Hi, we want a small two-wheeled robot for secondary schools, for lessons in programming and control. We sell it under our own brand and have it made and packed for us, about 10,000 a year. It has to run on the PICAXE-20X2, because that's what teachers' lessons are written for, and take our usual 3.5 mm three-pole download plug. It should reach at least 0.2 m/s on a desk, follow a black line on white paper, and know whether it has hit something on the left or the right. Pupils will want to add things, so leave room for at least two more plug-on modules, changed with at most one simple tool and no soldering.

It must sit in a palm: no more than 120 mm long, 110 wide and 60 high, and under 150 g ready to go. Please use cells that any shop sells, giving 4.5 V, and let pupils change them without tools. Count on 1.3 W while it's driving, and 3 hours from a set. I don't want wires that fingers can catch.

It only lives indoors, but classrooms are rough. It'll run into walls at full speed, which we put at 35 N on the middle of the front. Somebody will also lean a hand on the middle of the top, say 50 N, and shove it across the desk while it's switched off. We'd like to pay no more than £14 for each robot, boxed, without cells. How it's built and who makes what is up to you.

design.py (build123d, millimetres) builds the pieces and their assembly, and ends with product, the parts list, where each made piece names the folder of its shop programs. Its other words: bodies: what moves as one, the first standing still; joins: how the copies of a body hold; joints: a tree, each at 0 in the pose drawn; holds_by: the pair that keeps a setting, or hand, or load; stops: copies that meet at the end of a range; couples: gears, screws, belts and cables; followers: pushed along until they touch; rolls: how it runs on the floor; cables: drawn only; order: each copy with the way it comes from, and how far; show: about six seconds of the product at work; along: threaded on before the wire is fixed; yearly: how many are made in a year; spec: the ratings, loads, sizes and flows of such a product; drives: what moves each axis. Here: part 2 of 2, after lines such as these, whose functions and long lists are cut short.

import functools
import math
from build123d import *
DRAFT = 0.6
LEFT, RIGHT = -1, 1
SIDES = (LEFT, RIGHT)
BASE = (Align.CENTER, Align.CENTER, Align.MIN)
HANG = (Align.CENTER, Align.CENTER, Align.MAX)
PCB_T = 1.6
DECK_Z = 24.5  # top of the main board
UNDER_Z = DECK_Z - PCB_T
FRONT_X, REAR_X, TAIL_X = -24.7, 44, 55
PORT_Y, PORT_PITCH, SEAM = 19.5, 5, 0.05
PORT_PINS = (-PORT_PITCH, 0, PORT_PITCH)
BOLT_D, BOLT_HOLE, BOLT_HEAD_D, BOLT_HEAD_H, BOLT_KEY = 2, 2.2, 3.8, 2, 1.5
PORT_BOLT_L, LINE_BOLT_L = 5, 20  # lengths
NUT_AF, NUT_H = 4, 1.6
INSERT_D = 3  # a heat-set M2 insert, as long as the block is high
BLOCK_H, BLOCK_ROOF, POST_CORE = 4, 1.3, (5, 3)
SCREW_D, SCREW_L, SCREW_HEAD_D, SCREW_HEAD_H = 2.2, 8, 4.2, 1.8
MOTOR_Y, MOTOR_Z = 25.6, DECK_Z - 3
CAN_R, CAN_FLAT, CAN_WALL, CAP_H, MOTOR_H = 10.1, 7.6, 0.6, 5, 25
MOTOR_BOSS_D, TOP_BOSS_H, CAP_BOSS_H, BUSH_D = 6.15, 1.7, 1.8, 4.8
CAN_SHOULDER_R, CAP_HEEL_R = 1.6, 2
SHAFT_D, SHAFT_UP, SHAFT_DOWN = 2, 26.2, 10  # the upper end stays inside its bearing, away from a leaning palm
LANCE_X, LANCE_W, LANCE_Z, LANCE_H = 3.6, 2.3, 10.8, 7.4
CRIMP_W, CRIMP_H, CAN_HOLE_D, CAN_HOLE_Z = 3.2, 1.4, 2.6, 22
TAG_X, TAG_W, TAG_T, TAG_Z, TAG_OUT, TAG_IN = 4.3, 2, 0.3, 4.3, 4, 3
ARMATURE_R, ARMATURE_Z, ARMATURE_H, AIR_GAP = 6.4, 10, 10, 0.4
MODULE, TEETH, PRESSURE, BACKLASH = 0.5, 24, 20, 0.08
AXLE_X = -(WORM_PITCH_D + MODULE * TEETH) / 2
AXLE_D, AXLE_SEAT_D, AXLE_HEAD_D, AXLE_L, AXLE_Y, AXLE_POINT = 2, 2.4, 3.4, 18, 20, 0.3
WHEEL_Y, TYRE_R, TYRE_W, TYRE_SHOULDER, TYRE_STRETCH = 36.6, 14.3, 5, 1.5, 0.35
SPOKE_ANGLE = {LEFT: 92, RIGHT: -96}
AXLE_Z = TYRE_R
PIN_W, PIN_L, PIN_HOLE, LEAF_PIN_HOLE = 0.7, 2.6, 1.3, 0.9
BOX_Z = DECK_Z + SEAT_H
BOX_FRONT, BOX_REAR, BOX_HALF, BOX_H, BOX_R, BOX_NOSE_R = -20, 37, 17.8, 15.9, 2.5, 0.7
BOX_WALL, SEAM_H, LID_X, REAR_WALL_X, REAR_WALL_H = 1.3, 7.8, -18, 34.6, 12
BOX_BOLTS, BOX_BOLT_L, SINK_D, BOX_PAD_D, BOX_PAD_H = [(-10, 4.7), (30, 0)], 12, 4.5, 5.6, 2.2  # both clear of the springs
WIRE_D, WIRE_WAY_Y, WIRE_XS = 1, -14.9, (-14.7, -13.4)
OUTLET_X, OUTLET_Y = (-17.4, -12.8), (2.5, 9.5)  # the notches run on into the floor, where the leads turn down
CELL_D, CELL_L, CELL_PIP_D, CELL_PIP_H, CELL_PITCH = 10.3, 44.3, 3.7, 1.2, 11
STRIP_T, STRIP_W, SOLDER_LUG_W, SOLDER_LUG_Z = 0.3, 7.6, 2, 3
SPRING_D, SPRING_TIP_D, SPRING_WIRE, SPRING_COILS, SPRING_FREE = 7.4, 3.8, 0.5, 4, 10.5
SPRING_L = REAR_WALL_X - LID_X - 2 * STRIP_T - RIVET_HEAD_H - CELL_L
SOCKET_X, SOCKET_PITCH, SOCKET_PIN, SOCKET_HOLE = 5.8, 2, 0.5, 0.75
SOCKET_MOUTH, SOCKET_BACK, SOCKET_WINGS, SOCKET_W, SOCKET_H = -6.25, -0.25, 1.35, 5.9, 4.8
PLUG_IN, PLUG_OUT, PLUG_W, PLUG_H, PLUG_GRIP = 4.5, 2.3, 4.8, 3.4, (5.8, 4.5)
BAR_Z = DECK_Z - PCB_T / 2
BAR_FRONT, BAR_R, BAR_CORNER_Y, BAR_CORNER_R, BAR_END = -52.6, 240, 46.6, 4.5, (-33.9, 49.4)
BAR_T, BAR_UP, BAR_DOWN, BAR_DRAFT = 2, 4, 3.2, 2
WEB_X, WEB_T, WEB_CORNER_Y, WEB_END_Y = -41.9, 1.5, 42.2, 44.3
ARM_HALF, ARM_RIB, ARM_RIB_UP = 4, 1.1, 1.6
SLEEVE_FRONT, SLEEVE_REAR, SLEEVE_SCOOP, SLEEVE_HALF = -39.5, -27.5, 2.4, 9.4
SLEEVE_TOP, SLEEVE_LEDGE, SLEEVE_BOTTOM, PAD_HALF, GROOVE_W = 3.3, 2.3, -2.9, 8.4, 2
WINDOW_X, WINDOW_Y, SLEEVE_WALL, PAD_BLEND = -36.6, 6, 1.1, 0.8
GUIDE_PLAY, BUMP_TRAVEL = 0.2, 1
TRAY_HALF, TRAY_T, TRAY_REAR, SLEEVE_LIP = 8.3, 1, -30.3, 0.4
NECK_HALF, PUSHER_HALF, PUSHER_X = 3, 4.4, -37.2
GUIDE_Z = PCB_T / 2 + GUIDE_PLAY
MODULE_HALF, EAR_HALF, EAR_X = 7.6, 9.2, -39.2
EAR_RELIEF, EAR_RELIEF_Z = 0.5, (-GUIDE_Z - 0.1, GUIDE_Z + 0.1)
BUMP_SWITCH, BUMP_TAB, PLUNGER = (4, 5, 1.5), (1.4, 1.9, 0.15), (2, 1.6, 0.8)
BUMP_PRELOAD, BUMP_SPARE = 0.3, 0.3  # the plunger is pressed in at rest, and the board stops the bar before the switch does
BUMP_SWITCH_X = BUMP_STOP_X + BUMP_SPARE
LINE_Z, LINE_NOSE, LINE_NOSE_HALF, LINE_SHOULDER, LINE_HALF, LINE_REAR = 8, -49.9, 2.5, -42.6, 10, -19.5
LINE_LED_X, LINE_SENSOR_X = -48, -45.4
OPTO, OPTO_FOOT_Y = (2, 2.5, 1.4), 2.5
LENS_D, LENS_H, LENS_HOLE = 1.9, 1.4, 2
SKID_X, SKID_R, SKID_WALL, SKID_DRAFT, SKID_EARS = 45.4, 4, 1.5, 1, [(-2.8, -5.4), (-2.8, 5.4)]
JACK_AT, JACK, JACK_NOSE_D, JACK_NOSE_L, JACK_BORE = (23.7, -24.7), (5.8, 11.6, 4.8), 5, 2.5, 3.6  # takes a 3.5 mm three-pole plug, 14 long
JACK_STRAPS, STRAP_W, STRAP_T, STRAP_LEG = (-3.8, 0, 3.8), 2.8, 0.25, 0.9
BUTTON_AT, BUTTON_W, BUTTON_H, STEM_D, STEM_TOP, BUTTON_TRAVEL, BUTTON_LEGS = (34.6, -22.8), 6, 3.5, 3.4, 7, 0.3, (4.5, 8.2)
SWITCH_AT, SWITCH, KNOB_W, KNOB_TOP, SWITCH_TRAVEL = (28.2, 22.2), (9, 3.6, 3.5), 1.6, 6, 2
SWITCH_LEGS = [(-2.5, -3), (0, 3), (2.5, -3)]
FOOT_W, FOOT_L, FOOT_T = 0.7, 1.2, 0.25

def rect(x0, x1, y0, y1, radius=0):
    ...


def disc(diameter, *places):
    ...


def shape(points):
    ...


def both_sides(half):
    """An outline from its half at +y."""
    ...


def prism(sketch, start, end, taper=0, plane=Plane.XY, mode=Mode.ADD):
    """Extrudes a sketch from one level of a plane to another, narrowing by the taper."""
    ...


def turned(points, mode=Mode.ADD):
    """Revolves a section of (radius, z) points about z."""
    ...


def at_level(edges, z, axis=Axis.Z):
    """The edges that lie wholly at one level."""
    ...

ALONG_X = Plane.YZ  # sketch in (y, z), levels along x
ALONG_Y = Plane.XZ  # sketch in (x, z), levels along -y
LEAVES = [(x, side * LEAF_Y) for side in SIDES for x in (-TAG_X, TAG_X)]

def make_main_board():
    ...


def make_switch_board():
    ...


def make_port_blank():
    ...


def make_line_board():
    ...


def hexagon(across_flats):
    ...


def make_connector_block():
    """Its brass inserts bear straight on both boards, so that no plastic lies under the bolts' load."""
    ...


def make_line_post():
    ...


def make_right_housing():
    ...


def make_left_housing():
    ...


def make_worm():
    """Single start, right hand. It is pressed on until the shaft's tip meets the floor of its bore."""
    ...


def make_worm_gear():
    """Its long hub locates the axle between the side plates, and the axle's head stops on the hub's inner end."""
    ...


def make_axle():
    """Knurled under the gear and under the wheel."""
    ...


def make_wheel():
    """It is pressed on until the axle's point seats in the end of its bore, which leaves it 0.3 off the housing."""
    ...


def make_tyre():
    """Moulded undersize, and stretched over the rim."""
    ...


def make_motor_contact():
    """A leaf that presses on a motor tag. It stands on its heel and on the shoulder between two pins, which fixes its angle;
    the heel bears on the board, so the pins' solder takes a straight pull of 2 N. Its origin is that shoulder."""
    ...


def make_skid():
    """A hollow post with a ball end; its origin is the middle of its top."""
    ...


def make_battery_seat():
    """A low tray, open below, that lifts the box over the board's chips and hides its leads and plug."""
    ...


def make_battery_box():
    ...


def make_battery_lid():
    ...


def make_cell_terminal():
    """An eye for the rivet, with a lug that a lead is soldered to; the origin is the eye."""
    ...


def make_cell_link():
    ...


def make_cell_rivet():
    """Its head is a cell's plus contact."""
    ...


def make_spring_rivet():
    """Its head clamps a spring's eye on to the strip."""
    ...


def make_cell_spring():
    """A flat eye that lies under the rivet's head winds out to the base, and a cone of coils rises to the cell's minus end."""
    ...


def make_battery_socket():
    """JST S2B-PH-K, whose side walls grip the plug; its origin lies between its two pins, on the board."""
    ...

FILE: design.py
def plug_section(width):
    """With the rib along its top that lets it in only one way round."""
    mid = SOCKET_H / 2
    return rect(-width / 2, width / 2, mid - PLUG_H / 2, mid + PLUG_H / 2) + rect(-0.5, 0.5, mid, SOCKET_H)


def make_battery_plug():
    """JST PHR-2, crimped on the holder's leads; its origin is the socket's."""
    width, height = PLUG_GRIP
    with BuildPart() as plug:
        prism(plug_section(PLUG_W), SOCKET_MOUTH, SOCKET_MOUTH + PLUG_IN, plane=ALONG_X)
        prism(rect(-width / 2, width / 2, (SOCKET_H - height) / 2, (SOCKET_H + height) / 2), SOCKET_MOUTH, SOCKET_MOUTH - PLUG_OUT, plane=ALONG_X)
    return plug.part


# ---------------------------------------------------------------- bumper

def bar_plan(inset, run_on=0):
    """All that the bar's outer face, set in by so much, goes round."""
    end_x, end_y = BAR_END
    radius, y = BAR_R - inset, BAR_CORNER_Y - inset + 0.2 * inset
    x = BAR_FRONT + BAR_R - math.sqrt(radius ** 2 - y ** 2)
    tip = (end_x + run_on, end_y - inset + 0.2 * run_on)
    with BuildSketch() as plan:
        with BuildLine():
            ThreePointArc((x, -y), (BAR_FRONT + inset, 0), (x, y))
            Polyline((x, y), tip, (tip[0], -tip[1]), (x, -y))
        make_face()
        fillet([v for v in plan.vertices() if abs(v.X - x) < 0.01], BAR_CORNER_R - inset)
    return plan.sketch


def make_bumper_bar():
    with BuildSketch() as wall:
        add(bar_plan(0))
        add(bar_plan(BAR_T, 1), mode=Mode.SUBTRACT)
        fillet([v for v in wall.vertices() if v.X > BAR_END[0] - 0.01], 0.8)
    with BuildSketch() as web:
        add(bar_plan(BAR_T / 2, -0.3))
        add(shape(both_sides([(WEB_X, WEB_CORNER_Y), (BAR_END[0], WEB_END_Y)])), mode=Mode.SUBTRACT)
    neck_x, tray_z = SLEEVE_FRONT + SLEEVE_WALL + 0.05, -GUIDE_Z - TRAY_T
    with BuildPart() as bar:
        prism(wall.sketch, 0, BAR_UP, BAR_DRAFT)
        prism(wall.sketch, 0, -BAR_DOWN, BAR_DRAFT)
        fillet(at_level(bar.edges(), BAR_UP) + at_level(bar.edges(), -BAR_DOWN), 0.5)
        prism(web.sketch, -WEB_T / 2, WEB_T / 2)
        for side in SIDES:
            here = Pos(0, side * PORT_Y)
            root = BAR_FRONT + BAR_T
            # the arm, with a rib along each edge
            prism(here * rect(WEB_X - 1, SLEEVE_FRONT - 0.05, -ARM_HALF, ARM_HALF), -WEB_T / 2, WEB_T / 2)
            for rib in SIDES:
                plan = here * rect(root, SLEEVE_FRONT - 0.05, rib * ARM_HALF, rib * (ARM_HALF - ARM_RIB))
                prism(plan, 0, ARM_RIB_UP, 1)
                prism(plan, 0, tray_z, 1)
            # the tray under the switch board, and the T that holds the sleeve and pushes the plunger
            prism(here * rect(SLEEVE_FRONT - 0.5, WINDOW_X - 0.05, -SLEEVE_HALF + 0.1, SLEEVE_HALF - 0.1), -GUIDE_Z, SLEEVE_BOTTOM + 0.1)
            prism(here * rect(WINDOW_X - 1, TRAY_REAR, -TRAY_HALF, TRAY_HALF), -GUIDE_Z, tray_z)
            tee = [(SLEEVE_FRONT - 0.5, NECK_HALF), (neck_x, NECK_HALF), (neck_x, PUSHER_HALF), (PUSHER_X, PUSHER_HALF)]
            prism(here * shape(both_sides(tee)), -GUIDE_Z, WEB_T / 2)
    return bar.part


def sleeve_scoop():
    """What lies behind the sleeve's hollow rear edge, which clears the bolt heads."""
    with BuildSketch() as plan:
        with BuildLine():
            edge = ThreePointArc((SLEEVE_REAR, -PAD_HALF + 0.6), (SLEEVE_REAR - SLEEVE_SCOOP, 0), (SLEEVE_REAR, PAD_HALF - 0.6))
            Line(edge @ 0, edge @ 1)
        make_face()
    return plan.sketch


def sleeve_room():
    """The sleeve's inside at its rear end, as (y, z): lip, groove for the tray, guide for the board, and room for its parts."""
    guide, tray, tray_z = MODULE_HALF + GUIDE_PLAY + 0.1, TRAY_HALF + 0.15, -GUIDE_Z - TRAY_T - 0.1
    half = [(tray - 0.1, SLEEVE_BOTTOM - 1), (tray - 0.1, SLEEVE_BOTTOM), (TRAY_HALF - SLEEVE_LIP + 0.05, tray_z - 0.2), (TRAY_HALF - SLEEVE_LIP + 0.05, tray_z), (tray, tray_z),
            (tray, 0.1 - GUIDE_Z), (guide, 0.1 - GUIDE_Z), (guide, GUIDE_Z + 0.05), (WINDOW_Y + 0.4, GUIDE_Z + 0.05), (WINDOW_Y, GUIDE_Z + 0.9),
            (GROOVE_W / 2 + 1.4, GUIDE_Z + 0.9), (GROOVE_W / 2 + 0.8, GUIDE_Z + 0.25)]
    return shape([*half, *((-y, z) for y, z in reversed(half))])


def ear_relief(side):
    """A chamfer on a side wall of the sleeve clears the router's radius, so that the wall stops flat on the board's ear."""
    run = GUIDE_PLAY + EAR_RELIEF
    return shape([(WINDOW_X, side * MODULE_HALF), (WINDOW_X + run, side * MODULE_HALF), (WINDOW_X, side * (MODULE_HALF + run))])


def make_switch_sleeve():
    """Clips over the switch board on to the bar's tray; the groove along its top lets it spring open."""
    half = [(SLEEVE_HALF, SLEEVE_BOTTOM), (SLEEVE_HALF, SLEEVE_LEDGE), (PAD_HALF, SLEEVE_LEDGE), (PAD_HALF, SLEEVE_TOP),
            (GROOVE_W / 2 + 0.1, SLEEVE_TOP), (GROOVE_W / 2 - 0.2, SLEEVE_LEDGE + 0.1)]
    with BuildSketch() as section:
        add(shape([*half, *((-y, z) for y, z in reversed(half))]))
        fillet([v for v in section.vertices() if v.Y > SLEEVE_TOP - 0.01 or (abs(v.X) > PAD_HALF + 0.1 and v.Y > 0)], 0.5)
    wall_x = SLEEVE_FRONT + SLEEVE_WALL
    with BuildPart() as sleeve:
        prism(section.sketch, SLEEVE_REAR, SLEEVE_FRONT, DRAFT, ALONG_X)
        for side in SIDES:  # the pads' front edges are blended, except over the arm
            blend = rect(SLEEVE_FRONT, SLEEVE_FRONT + PAD_BLEND, SLEEVE_TOP - PAD_BLEND - 0.1, SLEEVE_TOP) - disc(2 * PAD_BLEND, (SLEEVE_FRONT + PAD_BLEND, SLEEVE_TOP - PAD_BLEND - 0.1))
            prism(blend, side * NECK_HALF, side * SLEEVE_HALF, plane=ALONG_Y, mode=Mode.SUBTRACT)
        prism(sleeve_room(), SLEEVE_REAR, wall_x, DRAFT, ALONG_X, Mode.SUBTRACT)
        prism(sleeve_scoop(), SLEEVE_BOTTOM - 1, SLEEVE_TOP + 1, mode=Mode.SUBTRACT)
        for side in SIDES:  # windows for the board's ears
            prism(rect(side * WINDOW_Y, side * (SLEEVE_HALF + 1), SLEEVE_BOTTOM - 1, GUIDE_Z + 0.1), SLEEVE_FRONT, WINDOW_X, plane=ALONG_X, mode=Mode.SUBTRACT)
            prism(ear_relief(side), *EAR_RELIEF_Z, mode=Mode.SUBTRACT)
        prism(rect(-WINDOW_Y, WINDOW_Y, SLEEVE_BOTTOM - 1, -GUIDE_Z), SLEEVE_FRONT, wall_x, plane=ALONG_X, mode=Mode.SUBTRACT)
        prism(rect(-NECK_HALF - 0.1, NECK_HALF + 0.1, -GUIDE_Z, WEB_T / 2), SLEEVE_FRONT, wall_x, plane=ALONG_X, mode=Mode.SUBTRACT)
    return sleeve.part


# ---------------------------------------------------------------- bought parts

def double_d(inset=0):
    with BuildSketch() as plan:
        Circle(CAN_R - inset)
        Rectangle(2 * CAN_R, 2 * (CAN_FLAT - inset), mode=Mode.INTERSECT)
        fillet(plan.vertices(), 1.2 - inset / 2)
    return plan.sketch


def drum(start, end, radius):
    """What rounds one end of the motor on its two curved sides."""
    with BuildPart(mode=Mode.PRIVATE) as body:
        prism(disc(2 * CAN_R + 0.1), start, end)
        fillet(at_level(body.edges(), end), radius)
    return body.part


def make_motor_can():
    with BuildPart() as can:
        prism(double_d(), CAP_H, MOTOR_H)
        fillet(at_level(can.edges(), MOTOR_H), 1)
        add(drum(CAP_H, MOTOR_H, CAN_SHOULDER_R), mode=Mode.INTERSECT)
        prism(disc(MOTOR_BOSS_D), MOTOR_H, MOTOR_H + TOP_BOSS_H)
        fillet(at_level(can.edges(), MOTOR_H + TOP_BOSS_H), 0.3)
        prism(double_d(CAN_WALL), CAP_H, MOTOR_H - 1, mode=Mode.SUBTRACT)
        prism(disc(BUSH_D), MOTOR_H - 1, MOTOR_H + TOP_BOSS_H, mode=Mode.SUBTRACT)
        # two lances in the outer flat hold the magnets
        for side in SIDES:
            x0, x1, top = side * (LANCE_X - LANCE_W / 2), side * (LANCE_X + LANCE_W / 2), LANCE_Z + LANCE_H
            lance = shape([(x0, top), (x1, top), (x1, LANCE_Z + 2.5), ((x0 + x1) / 2 + side * 0.2, LANCE_Z), (x0, LANCE_Z)])
            prism(lance, -CAN_FLAT, -CAN_FLAT + CAN_WALL, plane=ALONG_Y, mode=Mode.SUBTRACT)
            tongue = [(x1 + side * 0.5, CAN_FLAT - CAN_WALL + 0.1), (x1, CAN_FLAT - 0.2), (x1 - side * 1.2, CAN_FLAT - 1.6), (x1 - side * 0.7, CAN_FLAT - 1.7)]
            prism(shape(tongue), LANCE_Z + 2.5, top - 0.2)
        prism(rect(-CRIMP_W / 2, CRIMP_W / 2, CAP_H, CAP_H + CRIMP_H), -CAN_R, CAN_R, plane=ALONG_Y, mode=Mode.SUBTRACT)
        prism(disc(CAN_HOLE_D, (0, CAN_HOLE_Z)), -CAN_R - 1, CAN_R + 1, plane=ALONG_X, mode=Mode.SUBTRACT)
    return can.part


def tag_plan():
    return rect(-TAG_W / 2, TAG_W / 2, -CAN_FLAT - TAG_OUT, -CAN_FLAT + TAG_IN)


def make_motor_cap():
    with BuildPart() as cap:
        prism(double_d(), 0, CAP_H)
        add(drum(CAP_H, 0, CAP_HEEL_R), mode=Mode.INTERSECT)
        prism(double_d(CAN_WALL), CAP_H, CAP_H + 2)
        prism(disc(MOTOR_BOSS_D), 0, -CAP_BOSS_H)
        prism(double_d(1.8), 1.5, CAP_H + 2, mode=Mode.SUBTRACT)
        prism(disc(SHAFT_D + 0.05), -CAP_BOSS_H, 1.5, mode=Mode.SUBTRACT)
        for side in SIDES:
            prism(Pos(side * TAG_X, 0) * tag_plan(), TAG_Z, TAG_Z + TAG_T, mode=Mode.SUBTRACT)
    return cap.part


def make_motor_tag():
    with BuildPart() as tag:
        prism(tag_plan(), 0, TAG_T)
    return tag.part


def make_motor_bush():
    with BuildPart() as bush:
        prism(disc(BUSH_D), MOTOR_H - 1, MOTOR_H + TOP_BOSS_H - 0.1)
        prism(disc(SHAFT_D + 0.05), MOTOR_H - 1, MOTOR_H + TOP_BOSS_H, mode=Mode.SUBTRACT)
    return bush.part


def make_motor_magnet():
    with BuildPart() as magnet:
        with BuildSketch(Plane.XY.offset(ARMATURE_Z - 1)):
            Circle(CAN_R - CAN_WALL)
            Circle(ARMATURE_R + AIR_GAP, mode=Mode.SUBTRACT)
            add(shape([(0, 0), (CAN_R, -CAN_R * 0.9), (CAN_R, CAN_R * 0.9)]), mode=Mode.INTERSECT)
        extrude(amount=ARMATURE_H + 1.5)
    return magnet.part


def make_motor_rotor():
    """Shaft, commutator and a wound armature of three poles."""
    with BuildPart() as rotor:
        prism(disc(SHAFT_D), -SHAFT_DOWN, SHAFT_UP)
        fillet(rotor.edges().filter_by(GeomType.CIRCLE), 0.3)
        prism(disc(2 * SHAFT_D), 1.6, ARMATURE_Z)
        prism(disc(2 * SHAFT_D), ARMATURE_Z + ARMATURE_H, MOTOR_H - 1.1)
        with BuildSketch(Plane.XY.offset(ARMATURE_Z)):
            Circle(ARMATURE_R)
            with PolarLocations(ARMATURE_R, 3):
                Rectangle(ARMATURE_R, 1.6, mode=Mode.SUBTRACT)
        extrude(amount=ARMATURE_H)
        with BuildSketch(Plane.XY.offset(ARMATURE_Z - 1.5)):
            with PolarLocations(ARMATURE_R / 2, 3, start_angle=60):
                RectangleRounded(3, 4.5, 1)
        extrude(amount=ARMATURE_H + 3)
    return rotor.part


def make_jack():
    width, length, height = JACK
    with BuildPart() as jack:
        Box(width + 2 * STRAP_T, length, height + STRAP_T / 2, align=BASE)
        for y in JACK_STRAPS:
            add(Pos(0, y) * make_jack_contact(), mode=Mode.SUBTRACT)
        prism(disc(JACK_NOSE_D, (0, JACK_NOSE_D / 2)), length / 2, length / 2 + JACK_NOSE_L, plane=ALONG_Y)
        prism(disc(JACK_BORE, (0, JACK_NOSE_D / 2)), -length / 2, length / 2 + JACK_NOSE_L, plane=ALONG_Y, mode=Mode.SUBTRACT)
    return jack.part


def make_jack_contact():
    width, _, height = JACK
    with BuildPart() as strap:
        prism(rect(-width / 2 - STRAP_T, width / 2 + STRAP_T, -STRAP_W / 2, STRAP_W / 2), height - 0.8, height + STRAP_T)
        prism(rect(-width / 2 - STRAP_T, width / 2 + STRAP_T, -STRAP_LEG / 2, STRAP_LEG / 2), -PIN_L, height)
        prism(rect(-width / 2, width / 2, -STRAP_W, STRAP_W), -PIN_L, height, mode=Mode.SUBTRACT)
        for side in SIDES:
            prism(rect(side * 0.6, side * (width / 2 - 0.5), -STRAP_W / 2 + 0.6, STRAP_W / 2 - 0.6), height, height + STRAP_T, mode=Mode.SUBTRACT)
    return strap.part


def gull_wing(x, y, body_half):
    """A leg from a body's side down to its pad at (x, y)."""
    way, toe, knee = math.copysign(1, y), abs(y) + FOOT_L / 2, abs(y) - FOOT_L / 2
    points = [(body_half, 1.3), (knee - 0.1, 1.3), (knee + FOOT_T, FOOT_T), (toe, FOOT_T), (toe, 0), (knee, 0), (knee - 0.1 - FOOT_T, 1.3 - FOOT_T), (body_half, 1.3 - FOOT_T)]
    prism(shape([(way * u, z) for u, z in points]), x - FOOT_W / 2, x + FOOT_W / 2, plane=ALONG_X)


BUTTON_FEET = [(i * BUTTON_LEGS[0] / 2, j * BUTTON_LEGS[1] / 2) for j in SIDES for i in SIDES]


def make_button():
    with BuildPart() as button:
        prism(rect(-BUTTON_W / 2, BUTTON_W / 2, -BUTTON_W / 2, BUTTON_W / 2, 0.3), 0, BUTTON_H)
        with Locations((0, 0, BUTTON_H)), GridLocations(BUTTON_W - 1.7, BUTTON_W - 1.7, 2, 2):
            Cylinder(0.5, 0.3, align=BASE)
        prism(disc(STEM_D + 0.1), BUTTON_H - 2 - BUTTON_TRAVEL, BUTTON_H, mode=Mode.SUBTRACT)
        for x, y in BUTTON_FEET:
            gull_wing(x, y, BUTTON_W / 2)
    return button.part


def make_button_stem():
    with BuildPart() as stem:
        prism(disc(STEM_D), BUTTON_H - 2, BUTTON_H)
        prism(disc(STEM_D), BUTTON_H, STEM_TOP, 3)
        fillet(at_level(stem.edges(), STEM_TOP), 0.3)
    return stem.part


def make_slide_switch():
    length, width, height = SWITCH
    with BuildPart() as switch:
        Box(length, width, height, align=BASE)
        fillet(at_level(switch.edges(), height), 0.3)
        prism(rect(-(KNOB_W + SWITCH_TRAVEL) / 2, (KNOB_W + SWITCH_TRAVEL) / 2, -KNOB_W / 2 - 0.05, KNOB_W / 2 + 0.05), height - 1.5, height, mode=Mode.SUBTRACT)
        for x, y in SWITCH_LEGS:
            gull_wing(x, y, width / 2)
    return switch.part


def make_switch_knob():
    with BuildPart() as knob:
        prism(rect(-KNOB_W / 2, KNOB_W / 2, -KNOB_W / 2, KNOB_W / 2), SWITCH[2] - 1.5, KNOB_TOP)
        chamfer(at_level(knob.edges(), KNOB_TOP), 0.15)
    return knob.part


def make_bump_switch():
    """It lies in the board's notch and hangs by two tabs; the origin is the middle of its front, at the board's top."""
    length, width, height = BUMP_SWITCH
    with BuildPart() as switch:
        prism(rect(0, length, -width / 2, width / 2), BUMP_TAB[2], BUMP_TAB[2] - height)
        prism(rect((length - BUMP_TAB[0]) / 2, (length + BUMP_TAB[0]) / 2, -width / 2 - BUMP_TAB[1], width / 2 + BUMP_TAB[1]), 0, BUMP_TAB[2])
        prism(rect(0, PLUNGER[0] + 0.3, -PLUNGER[1] / 2 - 0.05, PLUNGER[1] / 2 + 0.05), -0.15, -0.25 - PLUNGER[2], mode=Mode.SUBTRACT)
    return switch.part


def make_bump_plunger():
    with BuildPart() as plunger:
        tip = PUSHER_X - BUMP_SWITCH_X
        prism(rect(tip, tip + PLUNGER[0], -PLUNGER[1] / 2, PLUNGER[1] / 2), -0.2, -0.2 - PLUNGER[2])
    return plunger.part


def line_opto():
    """A subminiature 1.9 mm package with yoke leads; it lies on its face on the board's top, which is its origin."""
    with BuildPart() as opto:
        Box(*OPTO, align=BASE)
        chamfer(at_level(opto.edges(), OPTO[2]), 0.1)
        Cylinder(LENS_D / 2, LENS_H, align=HANG)
        fillet(at_level(opto.edges(), -LENS_H), 0.9)
        for side in SIDES:
            gull_wing(0, side * OPTO_FOOT_Y, OPTO[1] / 2)
    return opto.part


def make_line_led():
    return line_opto()


def make_line_sensor():
    return line_opto()


def make_cell():
    with BuildPart() as cell:
        Cylinder(CELL_D / 2, CELL_L - CELL_PIP_H, align=BASE)
        fillet(cell.edges().filter_by(GeomType.CIRCLE), 0.4)
        Cylinder(CELL_PIP_D / 2, CELL_L, align=BASE)
    return cell.part


def make_bolt(length):
    with BuildPart() as bolt:
        Cylinder(BOLT_HEAD_D / 2, BOLT_HEAD_H, align=BASE)
        Cylinder(BOLT_D / 2, length, align=HANG)
        chamfer(at_level(bolt.edges(), BOLT_HEAD_H) + at_level(bolt.edges(), -length), 0.2)
        prism(hexagon(BOLT_KEY), BOLT_HEAD_H, BOLT_HEAD_H - 1.1, mode=Mode.SUBTRACT)
    return bolt.part


def make_box_bolt():
    with BuildPart() as bolt:
        shank = BOLT_D / 2
        turned([(0, 0), (SINK_D / 2, 0), (shank, shank - SINK_D / 2), (shank, 0.2 - BOX_BOLT_L), (shank - 0.2, -BOX_BOLT_L), (0, -BOX_BOLT_L)])
        prism(hexagon(1.3), 0, -0.9, mode=Mode.SUBTRACT)
    return bolt.part


def make_insert():
    with BuildPart() as insert:
        Cylinder(INSERT_D / 2, BLOCK_H, align=HANG)
        Hole(BOLT_D / 2)
    return insert.part


def make_nut():
    with BuildPart() as nut:
        prism(hexagon(NUT_AF), 0, NUT_H)
        Hole(BOLT_D / 2, NUT_H)
    return nut.part


def make_screw():
    with BuildPart() as screw:
        turned([(0, SCREW_HEAD_H), (1.4, SCREW_HEAD_H), (SCREW_HEAD_D / 2, 1), (SCREW_HEAD_D / 2, 0), (SCREW_D / 2, 0),
                (SCREW_D / 2, 1.8 - SCREW_L), (0.2, -SCREW_L), (0, -SCREW_L)])
        for turn in (0, 90):
            prism(Rot(0, 0, turn) * rect(-1.1, 1.1, -0.25, 0.25), SCREW_HEAD_H, SCREW_HEAD_H - 1, mode=Mode.SUBTRACT)
    return screw.part


# ---------------------------------------------------------------- places

def motor_place(side):
    return Location((0, side * MOTOR_Y, MOTOR_Z), (0, 0, 90 - 90 * side))


def on_axle(side, y, turn=0):
    """With z pointing outward along the axle."""
    return Location((AXLE_X, side * y, AXLE_Z), (-90 * side, 0, turn))


def on_wall(x, y, way):
    """On a cell's axis at an end wall of the box, with z pointing into the box and y up."""
    return Location(Plane((x, y, BOX_Z + SEAM_H), x_dir=(0, way, 0), z_dir=(way, 0, 0)))


FRONT_SEAT, REAR_SEAT = LID_X + STRIP_T, REAR_WALL_X - STRIP_T
CELL_ENDS = [(REAR_SEAT, -CELL_PITCH, -1), (FRONT_SEAT, 0, 1), (REAR_SEAT, CELL_PITCH, -1)]  # where each cell's spring stands
CELL_PIPS = [(FRONT_SEAT, -CELL_PITCH, 1), (REAR_SEAT, 0, -1), (FRONT_SEAT, CELL_PITCH, 1)]
SIDE_BOLTS = [(FRONT_X, side * PORT_Y + y) for side in SIDES for y in PORT_PINS]
LINE_BOLTS = [(FRONT_X, y) for y in PORT_PINS]

if __name__ == "__main__":
    can, cap, tag, bush, magnet, rotor = make_motor_can(), make_motor_cap(), make_motor_tag(), make_motor_bush(), make_motor_magnet(), make_motor_rotor()
    worm, gear, axle, wheel, tyre, contact = make_worm(), make_worm_gear(), make_axle(), make_wheel(), make_tyre(), make_motor_contact()
    terminal, link, rivet, spring, cell = make_cell_terminal(), make_cell_link(), make_cell_rivet(), make_cell_spring(), make_cell()

    switch_board, bump_switch, plunger, sleeve = make_switch_board(), make_bump_switch(), make_bump_plunger(), make_switch_sleeve()
    block, strap, nut, screw = make_connector_block(), make_jack_contact(), make_nut(), make_screw()
    port_bolt, line_bolt, box_bolt, insert, spring_rivet = make_bolt(PORT_BOLT_L), make_bolt(LINE_BOLT_L), make_box_bolt(), make_insert(), make_spring_rivet()
    assembly = Compound(children=[
        Location((0, 0, UNDER_Z)) * make_main_board(),  # Main board-1
        Location((*JACK_AT, DECK_Z)) * make_jack(),  # Jack-1
        *[Location((JACK_AT[0], JACK_AT[1] + y, DECK_Z)) * strap for y in JACK_STRAPS],  # Jack contact
        Location((*BUTTON_AT, DECK_Z)) * make_button(),  # Push button-1
        Location((*BUTTON_AT, DECK_Z)) * make_button_stem(),  # Button stem-1
        Location((*SWITCH_AT, DECK_Z)) * make_slide_switch(),  # Power switch-1
        Location((SWITCH_AT[0] - SWITCH_TRAVEL / 2, SWITCH_AT[1], DECK_Z)) * make_switch_knob(),  # Switch knob-1
        *[Location((x, y, DECK_Z), (0, 0, 0 if y > 0 else 180)) * contact for x, y in LEAVES],  # Motor contact
        Location((SOCKET_X, 0, DECK_Z)) * make_battery_socket(),  # Battery socket-1
        Location((SOCKET_X, 0, DECK_Z)) * make_battery_plug(),  # Battery plug-1
        Location((SKID_X, 0, UNDER_Z)) * make_skid(),  # Skid-1
        *[Location((SKID_X + x, y, DECK_Z)) * screw for x, y in SKID_EARS],  # Skid screw
        Location((0, 0, DECK_Z)) * make_battery_seat(),  # Battery seat-1
        Location((0, 0, BOX_Z)) * make_battery_box(),  # Battery box-1
        Location((0, 0, BOX_Z)) * make_battery_lid(),  # Battery lid-1
        *[Location((x, y, BOX_Z + BOX_PAD_H)) * box_bolt for x, y in BOX_BOLTS],  # Box screw
        *[Location((x, y, UNDER_Z - NUT_H)) * nut for x, y in BOX_BOLTS],  # Box nut
        on_wall(LID_X, CELL_PITCH, 1) * terminal,  # Cell terminal-1
        on_wall(REAR_WALL_X, -CELL_PITCH, -1) * terminal,  # Cell terminal-2
        on_wall(LID_X, -CELL_PITCH / 2, 1) * link,  # Cell link-1
        on_wall(REAR_WALL_X, CELL_PITCH / 2, -1) * link,  # Cell link-2
        *[on_wall(x, y, way) * rivet for x, y, way in CELL_PIPS],  # Cell rivet
        *[on_wall(x, y, way) * spring_rivet for x, y, way in CELL_ENDS],  # Spring rivet
        *[on_wall(x, y, way) * spring for x, y, way in CELL_ENDS],  # Cell spring
        *[on_wall(x + way * SPRING_L, y, way) * cell for x, y, way in CELL_ENDS],  # Cell
        Location((0, -MOTOR_Y, MOTOR_Z)) * make_left_housing(),  # Left housing-1
        Location((0, MOTOR_Y, MOTOR_Z)) * make_right_housing(),  # Right housing-1
        *[motor_place(side) * can for side in SIDES],  # Motor can
        *[motor_place(side) * cap for side in SIDES],  # Motor cap
        *[motor_place(side) * bush for side in SIDES],  # Motor bush
        *[motor_place(side) * Location((x, 0, TAG_Z)) * tag for side in SIDES for x in (side * -TAG_X, side * TAG_X)],  # Motor tag
        *[motor_place(side) * Location((0, 0, 0), (0, 0, turn)) * magnet for side in SIDES for turn in (0, 180)],  # Motor magnet
        *[motor_place(side) * rotor for side in SIDES],  # Motor rotor
        *[Location((0, side * MOTOR_Y, AXLE_Z)) * worm for side in SIDES],  # Worm
        *[on_axle(side, MOTOR_Y) * gear for side in SIDES],  # Worm gear
        *[on_axle(side, AXLE_Y) * axle for side in SIDES],  # Axle
        *[on_axle(side, WHEEL_Y, SPOKE_ANGLE[side]) * wheel for side in SIDES],  # Wheel
        *[on_axle(side, WHEEL_Y) * tyre for side in SIDES],  # Tyre
        Location((FRONT_X, 0, UNDER_Z)) * make_line_post(),  # Line post-1
        Location((FRONT_X, 0, UNDER_Z)) * make_port_blank(),  # Port blank-1
        Location((FRONT_X, 0, LINE_Z - PCB_T)) * make_line_board(),  # Line board-1
        Location((LINE_LED_X, 0, LINE_Z)) * make_line_led(),  # Line LED-1
        Location((LINE_SENSOR_X, 0, LINE_Z)) * make_line_sensor(),  # Line sensor-1
        *[Location((x, y, DECK_Z)) * line_bolt for x, y in LINE_BOLTS],  # Line bolt
        *[Location((x, y, LINE_Z - PCB_T - NUT_H)) * nut for x, y in LINE_BOLTS],  # Line nut
        *[Location((FRONT_X, side * PORT_Y, UNDER_Z)) * block for side in SIDES],  # Connector block
        *[Location((x, y, UNDER_Z)) * insert for x, y in SIDE_BOLTS],  # Port insert
        *[Location((x, y, DECK_Z)) * port_bolt for x, y in SIDE_BOLTS],  # Port bolt
        *[Location((FRONT_X, side * PORT_Y, UNDER_Z)) * switch_board for side in SIDES],  # Switch board
        *[Location((BUMP_SWITCH_X, side * PORT_Y, DECK_Z)) * bump_switch for side in SIDES],  # Bump switch
        *[Location((BUMP_SWITCH_X, side * PORT_Y, DECK_Z)) * plunger for side in SIDES],  # Bump plunger
        Location((0, 0, BAR_Z)) * make_bumper_bar(),  # Bumper bar-1
        *[Location((0, side * PORT_Y, BAR_Z)) * sleeve for side in SIDES],  # Switch sleeve
    ])


# ---------------------------------------------------------------- product

def copies(name, *numbers):
    return [f"{name}-{n}" for n in numbers]


def made(name, material, finish, **more):
    return {name: {"folder": name.lower().replace(" ", "_"), "material": material, "finish": finish, **more}}


def bought(name, kind, material, finish, grams):
    return {name: {"bought": kind, "material": material, "finish": finish, "grams": grams}}


def put(names, way, travel):
    return {"put": names, "from": way, "travel": travel}


UP, DOWN, AHEAD, BEHIND = [0, 0, 1], [0, 0, -1], [-1, 0, 0], [1, 0, 0]
BLUE, BLACK, MASK = "#1470d2 plastic", "#19191b plastic", "#14306e plastic"
MOTOR = "DC motor 130 size 4.5 V 0.5 W, 4200 rpm, stall 0.4 A, long knurled shaft at the cap end, its other end inside the bearing"
HOLDER = f"covered holder for 3 x AAA, 4.5 V, riveted contacts, conical springs {SPRING_FREE} free, two 26 AWG leads, the one along the floor glued down over its whole length"
JACK_KIND = "3.5 mm stereo jack socket, board mount"
BUTTON_KIND = "tactile push switch 6 x 6 x 7, 12 V 50 mA, 1.6 N"
SWITCH_KIND = "slide switch SPDT 9 x 3.6, 6 V 1 A"
BUMP_KIND = "side-push detector microswitch with return spring, 5 V 10 mA, 0.2 N, closes at 0.8 of 1.6 mm"
DRIVES = [("left", LEFT, 1, "Left housing-1"), ("right", RIGHT, 2, "Right housing-1")]
EFFICIENCY, MOTOR_RATED, MOTOR_STALL, MOTOR_RPM = 0.4, 0.0007, 0.0039, 4200  # N m


def motor_copies(n):
    return [f"Motor can-{n}", f"Motor cap-{n}", f"Motor bush-{n}", f"Motor rotor-{n}", *copies("Motor magnet", 2 * n - 1, 2 * n), *copies("Motor tag", 2 * n - 1, 2 * n)]


def drive_steps(name, side, n, housing):
    outward = [0, side, 0]
    return [
        {"group": f"{name} motor", "steps": [{"put": motor_copies(n)}, put([f"Worm-{n}"], DOWN, 12)]},
        {"group": f"{name} wheel", "steps": [{"put": [f"Wheel-{n}"]}, put([f"Tyre-{n}"], outward, 8)]},
        # An anvil backs the outer plate while the axle is pressed, and the axle's head while the wheel is.
        {"group": f"{name} drive", "steps": [{"put": [housing]}, put([f"@{name} motor"], UP, 30),
                                             {"put": [f"Worm gear-{n}"], "path": [[-1.3, 0, 0], [0, 0, -16]]},
                                             put([f"Axle-{n}"], [0, -side, 0], 35), put([f"@{name} wheel"], outward, 10)]},
        put([f"@{name} drive"], outward, 30),
    ]


def battery_leads():
    """From the holder's lugs through its floor, and in a slack loop in the seat's well to the plug."""
    across, back, plug = [0, 1, 0], [0, -1, 0], SOCKET_X + SOCKET_MOUTH - PLUG_OUT
    lug_z, floor_z, pin_z = BOX_Z + SOLDER_LUG_Z, BOX_Z + BOX_WALL + 0.6, DECK_Z + SOCKET_H / 2
    (outer, inner), turn_y, bend = WIRE_XS, OUTLET_Y[0], 3.2
    loop_x, low_z = inner + bend + 0.2, floor_z - 2 * bend
    plus = [([FRONT_SEAT + WIRE_D / 2, CELL_PITCH, lug_z], back), ([outer, 6.5, BOX_Z + 0.2], [0.1, -0.6, -0.8]), ([outer, 2, pin_z], back), ([outer, 0, pin_z], back),
            ([loop_x, -5.3, pin_z], BEHIND), ([plug, -SOCKET_PITCH / 2, pin_z], BEHIND)]
    minus = [([REAR_SEAT - WIRE_D / 2, -CELL_PITCH, lug_z], back), ([REAR_SEAT - 4.4, WIRE_WAY_Y, floor_z + 0.4], AHEAD), ([inner + bend, WIRE_WAY_Y, floor_z + 0.2], AHEAD),
             ([inner, WIRE_WAY_Y + bend, floor_z], across), ([inner, turn_y, floor_z], across), ([inner, turn_y + bend, floor_z - bend], DOWN), ([inner, turn_y, low_z], back),
             ([inner, 0, low_z], back), ([loop_x, -3.9, low_z + 0.6], BEHIND), ([plug, SOCKET_PITCH / 2, pin_z], BEHIND)]
    return [{"d": WIRE_D, "finish": finish, "through": [["chassis", at, way] for at, way in lead]} for finish, lead in (("red plastic", plus), ("black plastic", minus))]


product = {
    "name": "Two-wheeled teaching robot",
    "yearly": 10000,
    "pieces": {
        **made("Main board", "FR4", MASK), **made("Switch board", "FR4", MASK), **made("Line board", "FR4", MASK), **made("Port blank", "FR4", MASK),
        **made("Left housing", "acetal (POM)", BLUE), **made("Right housing", "acetal (POM)", BLUE),
        **made("Wheel", "ABS", BLUE), **made("Skid", "ABS", BLUE),
        **made("Bumper bar", "ABS", BLUE), **made("Switch sleeve", "ABS", BLUE), **made("Battery seat", "ABS", BLUE),
        **made("Connector block", "ABS", BLACK), **made("Line post", "ABS", BLACK),
        **made("Worm", "PA6", "white plastic"), **made("Worm gear", "acetal (POM)", BLUE), **made("Tyre", "rubber NR", "black rubber"),
        **made("Axle", "cold-heading steel C10C", "nickel"), **made("Motor contact", "phosphor bronze", "tin", flexible=True),
        **bought("Battery box", HOLDER, "ABS", BLACK, 6.2), **bought("Battery lid", HOLDER, "ABS", BLACK, 3.8),
        **bought("Cell terminal", HOLDER, "steel", "nickel", 0.13), **bought("Cell link", HOLDER, "steel", "nickel", 0.3),
        **bought("Cell rivet", HOLDER, "brass", "nickel", 0.26), **bought("Spring rivet", HOLDER, "brass", "nickel", 0.29),
        **bought("Cell spring", HOLDER, "spring steel", "nickel", 0.14),
        **bought("Battery plug", "JST PHR-2 plug, keyed, 2 poles, 2 A", "PA6", "white plastic", 0.12),
        **bought("Battery socket", "JST S2B-PH-K socket, keyed, 2 poles, 2 A", "PA6", "white plastic", 0.15),
        **bought("Motor can", MOTOR, "steel", "nickel", 5.7), **bought("Motor cap", MOTOR, "PA6", "#d5d6cf plastic", 1.1),
        **bought("Motor bush", MOTOR, "bronze", "bronze", 0.3), **bought("Motor tag", MOTOR, "brass", "brass", 0.035),
        **bought("Motor magnet", MOTOR, "ferrite", "dark grey paint", 1.9), **bought("Motor rotor", MOTOR, "steel", "steel", 6.8),
        **bought("Jack", JACK_KIND, "PBT", BLACK, 0.4), **bought("Jack contact", JACK_KIND, "brass", "nickel", 0.07),
        **bought("Push button", BUTTON_KIND, "steel", "nickel", 0.25), **bought("Button stem", BUTTON_KIND, "PA6", BLACK, 0.05),
        **bought("Power switch", SWITCH_KIND, "steel", "steel", 0.35), **bought("Switch knob", SWITCH_KIND, "PA6", "white plastic", 0.02),
        **bought("Bump switch", BUMP_KIND, "steel", "steel", 0.08), **bought("Bump plunger", BUMP_KIND, "PA6", BLACK, 0.01),
        **bought("Line LED", "infrared LED IR91-21C, 940 nm, 65 mA at most, 25 degree lens, yoke leads", "epoxy", "#c9cdc8 plastic", 0.02),
        **bought("Line sensor", "phototransistor PT91-21C, 940 nm, 25 degree lens, yoke leads", "epoxy", "#c9cdc8 plastic", 0.02),
        "Cell": {"bought": "CELL AAA", "grams": 11.5},
        "Port bolt": {"bought": f"ISO4762 M2x{PORT_BOLT_L}", "finish": "nickel"}, "Port insert": {"bought": f"INSERT M2x{BLOCK_H}"},
        "Line bolt": {"bought": f"ISO4762 M2x{LINE_BOLT_L}", "finish": "nickel"}, "Line nut": {"bought": "ISO4032 M2", "finish": "nickel"},
        "Skid screw": {"bought": f"TAPPING {SCREW_D}x{SCREW_L}"}, "Box screw": {"bought": f"ISO10642 M2x{BOX_BOLT_L}"}, "Box nut": {"bought": "ISO4032 M2"},
    },
    "bodies": {
        "chassis": ["Main board-1"],
        **{f"{name} wheel": [f"Worm gear-{n}", f"Axle-{n}", f"Wheel-{n}", f"Tyre-{n}"] for name, _, n, _ in DRIVES},
        **{f"{name} rotor": [f"Motor rotor-{n}", f"Worm-{n}"] for name, _, n, _ in DRIVES},
        **{f"{name} plunger": [f"Bump plunger-{n}"] for name, _, n, _ in DRIVES},
        "bumper": ["Bumper bar-1", *copies("Switch sleeve", 1, 2)],
        "knob": ["Switch knob-1"],
        "button": ["Button stem-1"],
    },
    "joins": [
        *[[part, "Main board-1", "solder"] for part in ("Push button-1", "Power switch-1", *copies("Jack contact", 1, 2, 3),
                                                        *copies("Motor contact", 1, 2, 3, 4), "Battery socket-1")],
        *[[part, "Line board-1", "solder"] for part in ("Line LED-1", "Line sensor-1", *copies("Line nut", 1, 2, 3))],
        *[[block, "Main board-1", "press"] for block in ("Line post-1", *copies("Connector block", 1, 2))],
        *[[f"Port insert-{3 * n - k}", f"Connector block-{n}", "press"] for n in (1, 2) for k in range(3)],
        ["Battery plug-1", "Battery socket-1", "press"],
        ["Battery lid-1", "Battery box-1", "snap"],
        *[join for _, _, n, housing in DRIVES for join in (
            [housing, "Main board-1", "snap"], [f"Motor cap-{n}", housing, "snap"], [f"Worm-{n}", f"Motor rotor-{n}", "press"],
            [f"Axle-{n}", f"Worm gear-{n}", "press"], [f"Axle-{n}", f"Wheel-{n}", "press"], [f"Tyre-{n}", f"Wheel-{n}", "press"],
            [f"Bump switch-{n}", f"Switch board-{n}", "solder"], [f"Switch sleeve-{n}", "Bumper bar-1", "snap"])],
    ],
    "joints": [
        *[{"name": f"{name} wheel", "type": "hinge", "on": "chassis", "moves": f"{name} wheel", "at": [AXLE_X, side * MOTOR_Y, AXLE_Z], "axis": [0, -1, 0]}
          for name, side, _, _ in DRIVES],
        *[{"name": f"{name} rotor", "type": "hinge", "on": "chassis", "moves": f"{name} rotor", "at": [0, side * MOTOR_Y, MOTOR_Z], "axis": DOWN}
          for name, side, _, _ in DRIVES],
        # The switches' springs return the bar; hit at one end, it rocks 1.5 degrees in its guides and works that switch alone
        {"name": "bumper", "type": "slide", "on": "chassis", "moves": "bumper", "at": [WINDOW_X, 0, BAR_Z], "axis": BEHIND, "range": [0, BUMP_TRAVEL], "holds_by": "load"},
        *[{"name": f"{name} plunger", "type": "slide", "on": "chassis", "moves": f"{name} plunger", "at": [BUMP_SWITCH_X, side * PORT_Y, BAR_Z], "axis": BEHIND,
           "range": [-BUMP_PRELOAD, BUMP_TRAVEL + BUMP_SPARE]} for name, side, _, _ in DRIVES],
        {"name": "power", "type": "slide", "on": "chassis", "moves": "knob", "at": [*SWITCH_AT, DECK_Z + SWITCH[2]], "axis": BEHIND, "range": [0, SWITCH_TRAVEL],
         "holds_by": ["Switch knob-1", "Power switch-1"]},
        {"name": "start", "type": "slide", "on": "chassis", "moves": "button", "at": [*BUTTON_AT, DECK_Z + BUTTON_H], "axis": DOWN, "range": [0, BUTTON_TRAVEL],
         "holds_by": "hand"},
    ],
    "stops": [{"joint": "bumper", "at": 0, "between": ["Switch sleeve-1", "Switch board-1"]},
              {"joint": "bumper", "at": BUMP_TRAVEL, "between": ["Bumper bar-1", "Switch board-1"]}],
    # The rotor drives the wheel, and the worm doesn't let the wheel drive it back
    "couples": [{"follows": f"{name} rotor", "drive": f"{name} wheel", "ratio": TEETH, "between": [f"Worm-{n}", f"Worm gear-{n}"]} for name, _, n, _ in DRIVES],
    "followers": [{"joint": f"{name} plunger", "between": [f"Bump plunger-{n}", "Bumper bar-1"], "toward": -1} for name, _, n, _ in DRIVES],
    # Torques are the motor's, loaded and stalled, through the worm; the speed is the unloaded one.
    "drives": [{"joint": f"{name} wheel", "by": [f"Motor can-{n}", f"Motor rotor-{n}"], "rated": MOTOR_RATED * TEETH * EFFICIENCY,
                "peak": MOTOR_STALL * TEETH * EFFICIENCY, "speed": MOTOR_RPM * 6 / TEETH} for name, _, n, _ in DRIVES],
    "rolls": {"along": AHEAD, "wheels": [["left wheel", "Tyre-1"], ["right wheel", "Tyre-2"]]},
    # One rail: three AAA cells give 4.5 V and up to 1 A, through the holder's two leads, a keyed 2 A plug, a 1.1 A resettable fuse,
    # a MOSFET against reversed cells and the slide switch.
    # Each motor (0.4 A stalled) hangs on one bridge of the TB6612 (1.2 A), by two leaf contacts that press on its tags;
    # the PICAXE-20X2 gives each bridge two direction lines and a speed line, and steers its hardware PWM to either or both.
    # Each bump switch and the line follower reach an input through three port bolts: plus, signal and ground.
    # The start button, eyes, sounder and download socket are on the main board; the slide switch cuts the drives.
    "cables": battery_leads(),
    "order": [
        {"put": ["Main board-1"]},
        put(["Jack-1", *copies("Jack contact", 1, 2, 3)], UP, 10),
        put(["Push button-1", "Button stem-1"], UP, 10),
        put(["Power switch-1", "Switch knob-1"], UP, 10),
        put([*copies("Motor contact", 1, 2, 3, 4), "Battery socket-1"], UP, 10),
        put(["Skid-1"], DOWN, 10),
        put(copies("Skid screw", 1, 2), UP, 12),
        put(["Battery seat-1"], UP, 12),
        {"put": ["Battery plug-1"], "path": [[-PLUG_IN - 0.1, 0, 0], [0, 0, 12]]},
        put(["Battery box-1", *copies("Cell terminal", 1, 2), *copies("Cell link", 1, 2),
             *(copy for part in ("Cell rivet", "Spring rivet", "Cell spring") for copy in copies(part, 1, 2, 3))], UP, 20),
        put(copies("Box screw", 1, 2), UP, 30),
        put(copies("Box nut", 1, 2), DOWN, 8),
        *drive_steps(*DRIVES[0]),
        *drive_steps(*DRIVES[1]),
        put(["Line post-1"], DOWN, 25),
        put(["Port blank-1"], UP, 25),
        {"group": "line follower", "steps": [{"put": ["Line board-1"]}, put(["Line LED-1", "Line sensor-1"], UP, 6), put(copies("Line nut", 1, 2, 3), DOWN, 6)]},
        put(["@line follower"], DOWN, 12),
        put(copies("Line bolt", 1, 2, 3), UP, 45),
        *[step for name, _, n, _ in DRIVES for step in (
            {"group": f"{name} connector", "steps": [{"put": [f"Connector block-{n}"]}, put(copies("Port insert", 3 * n - 2, 3 * n - 1, 3 * n), UP, 6)]},
            put([f"@{name} connector"], DOWN, 25),
            {"group": f"{name} switch", "steps": [{"put": [f"Switch board-{n}"]}, put([f"Bump switch-{n}", f"Bump plunger-{n}"], UP, 6)]})],
        {"group": "bumper", "steps": [{"put": ["Bumper bar-1"]}, put(["@left switch"], UP, 10), put(["@right switch"], UP, 10), put(copies("Switch sleeve", 1, 2), UP, 10)]},
        put(["@bumper"], UP, 30),
        put(copies("Port bolt", 1, 2, 3, 4, 5, 6), UP, 30),
        put(copies("Cell", 1, 2, 3), UP, 20),
        {"put": ["Battery lid-1"], "path": [[2.5, 0, 0], [0, 0, 15]]},
    ],
    "show": [
        {"move": {"power": SWITCH_TRAVEL}, "seconds": 0.4},
        {"move": {"start": BUTTON_TRAVEL}, "seconds": 0.2},
        {"move": {"start": 0}, "light": True, "seconds": 0.2},
        {"move": {"roll": 120}, "seconds": 2},
        {"move": {"bumper": BUMP_TRAVEL}, "seconds": 0.3},
        {"move": {"bumper": 0, "roll": 0}, "seconds": 2.4},
        {"move": {"power": 0}, "light": False, "seconds": 0.4},
    ],
    "spec": {"size": [108, 99, 48.2], "grams": 125, "volts": 4.5, "watts": 1.3, "run_hours": 3,
             # A wall at full speed, a hand leaning on the lid, and a wheel held against its motor
             "loads": [{"on": "Bumper bar-1", "newtons": 35, "way": BEHIND, "at": [BAR_FRONT, 0, BAR_Z]},
                       {"on": "Battery lid-1", "newtons": 50, "way": DOWN, "at": [(BOX_FRONT + BOX_REAR) / 2, 0, BOX_Z + BOX_H]},
                       *[{"joint": f"{name} wheel", "newton_metres": MOTOR_STALL * TEETH * EFFICIENCY} for name, _, _, _ in DRIVES]]},
}
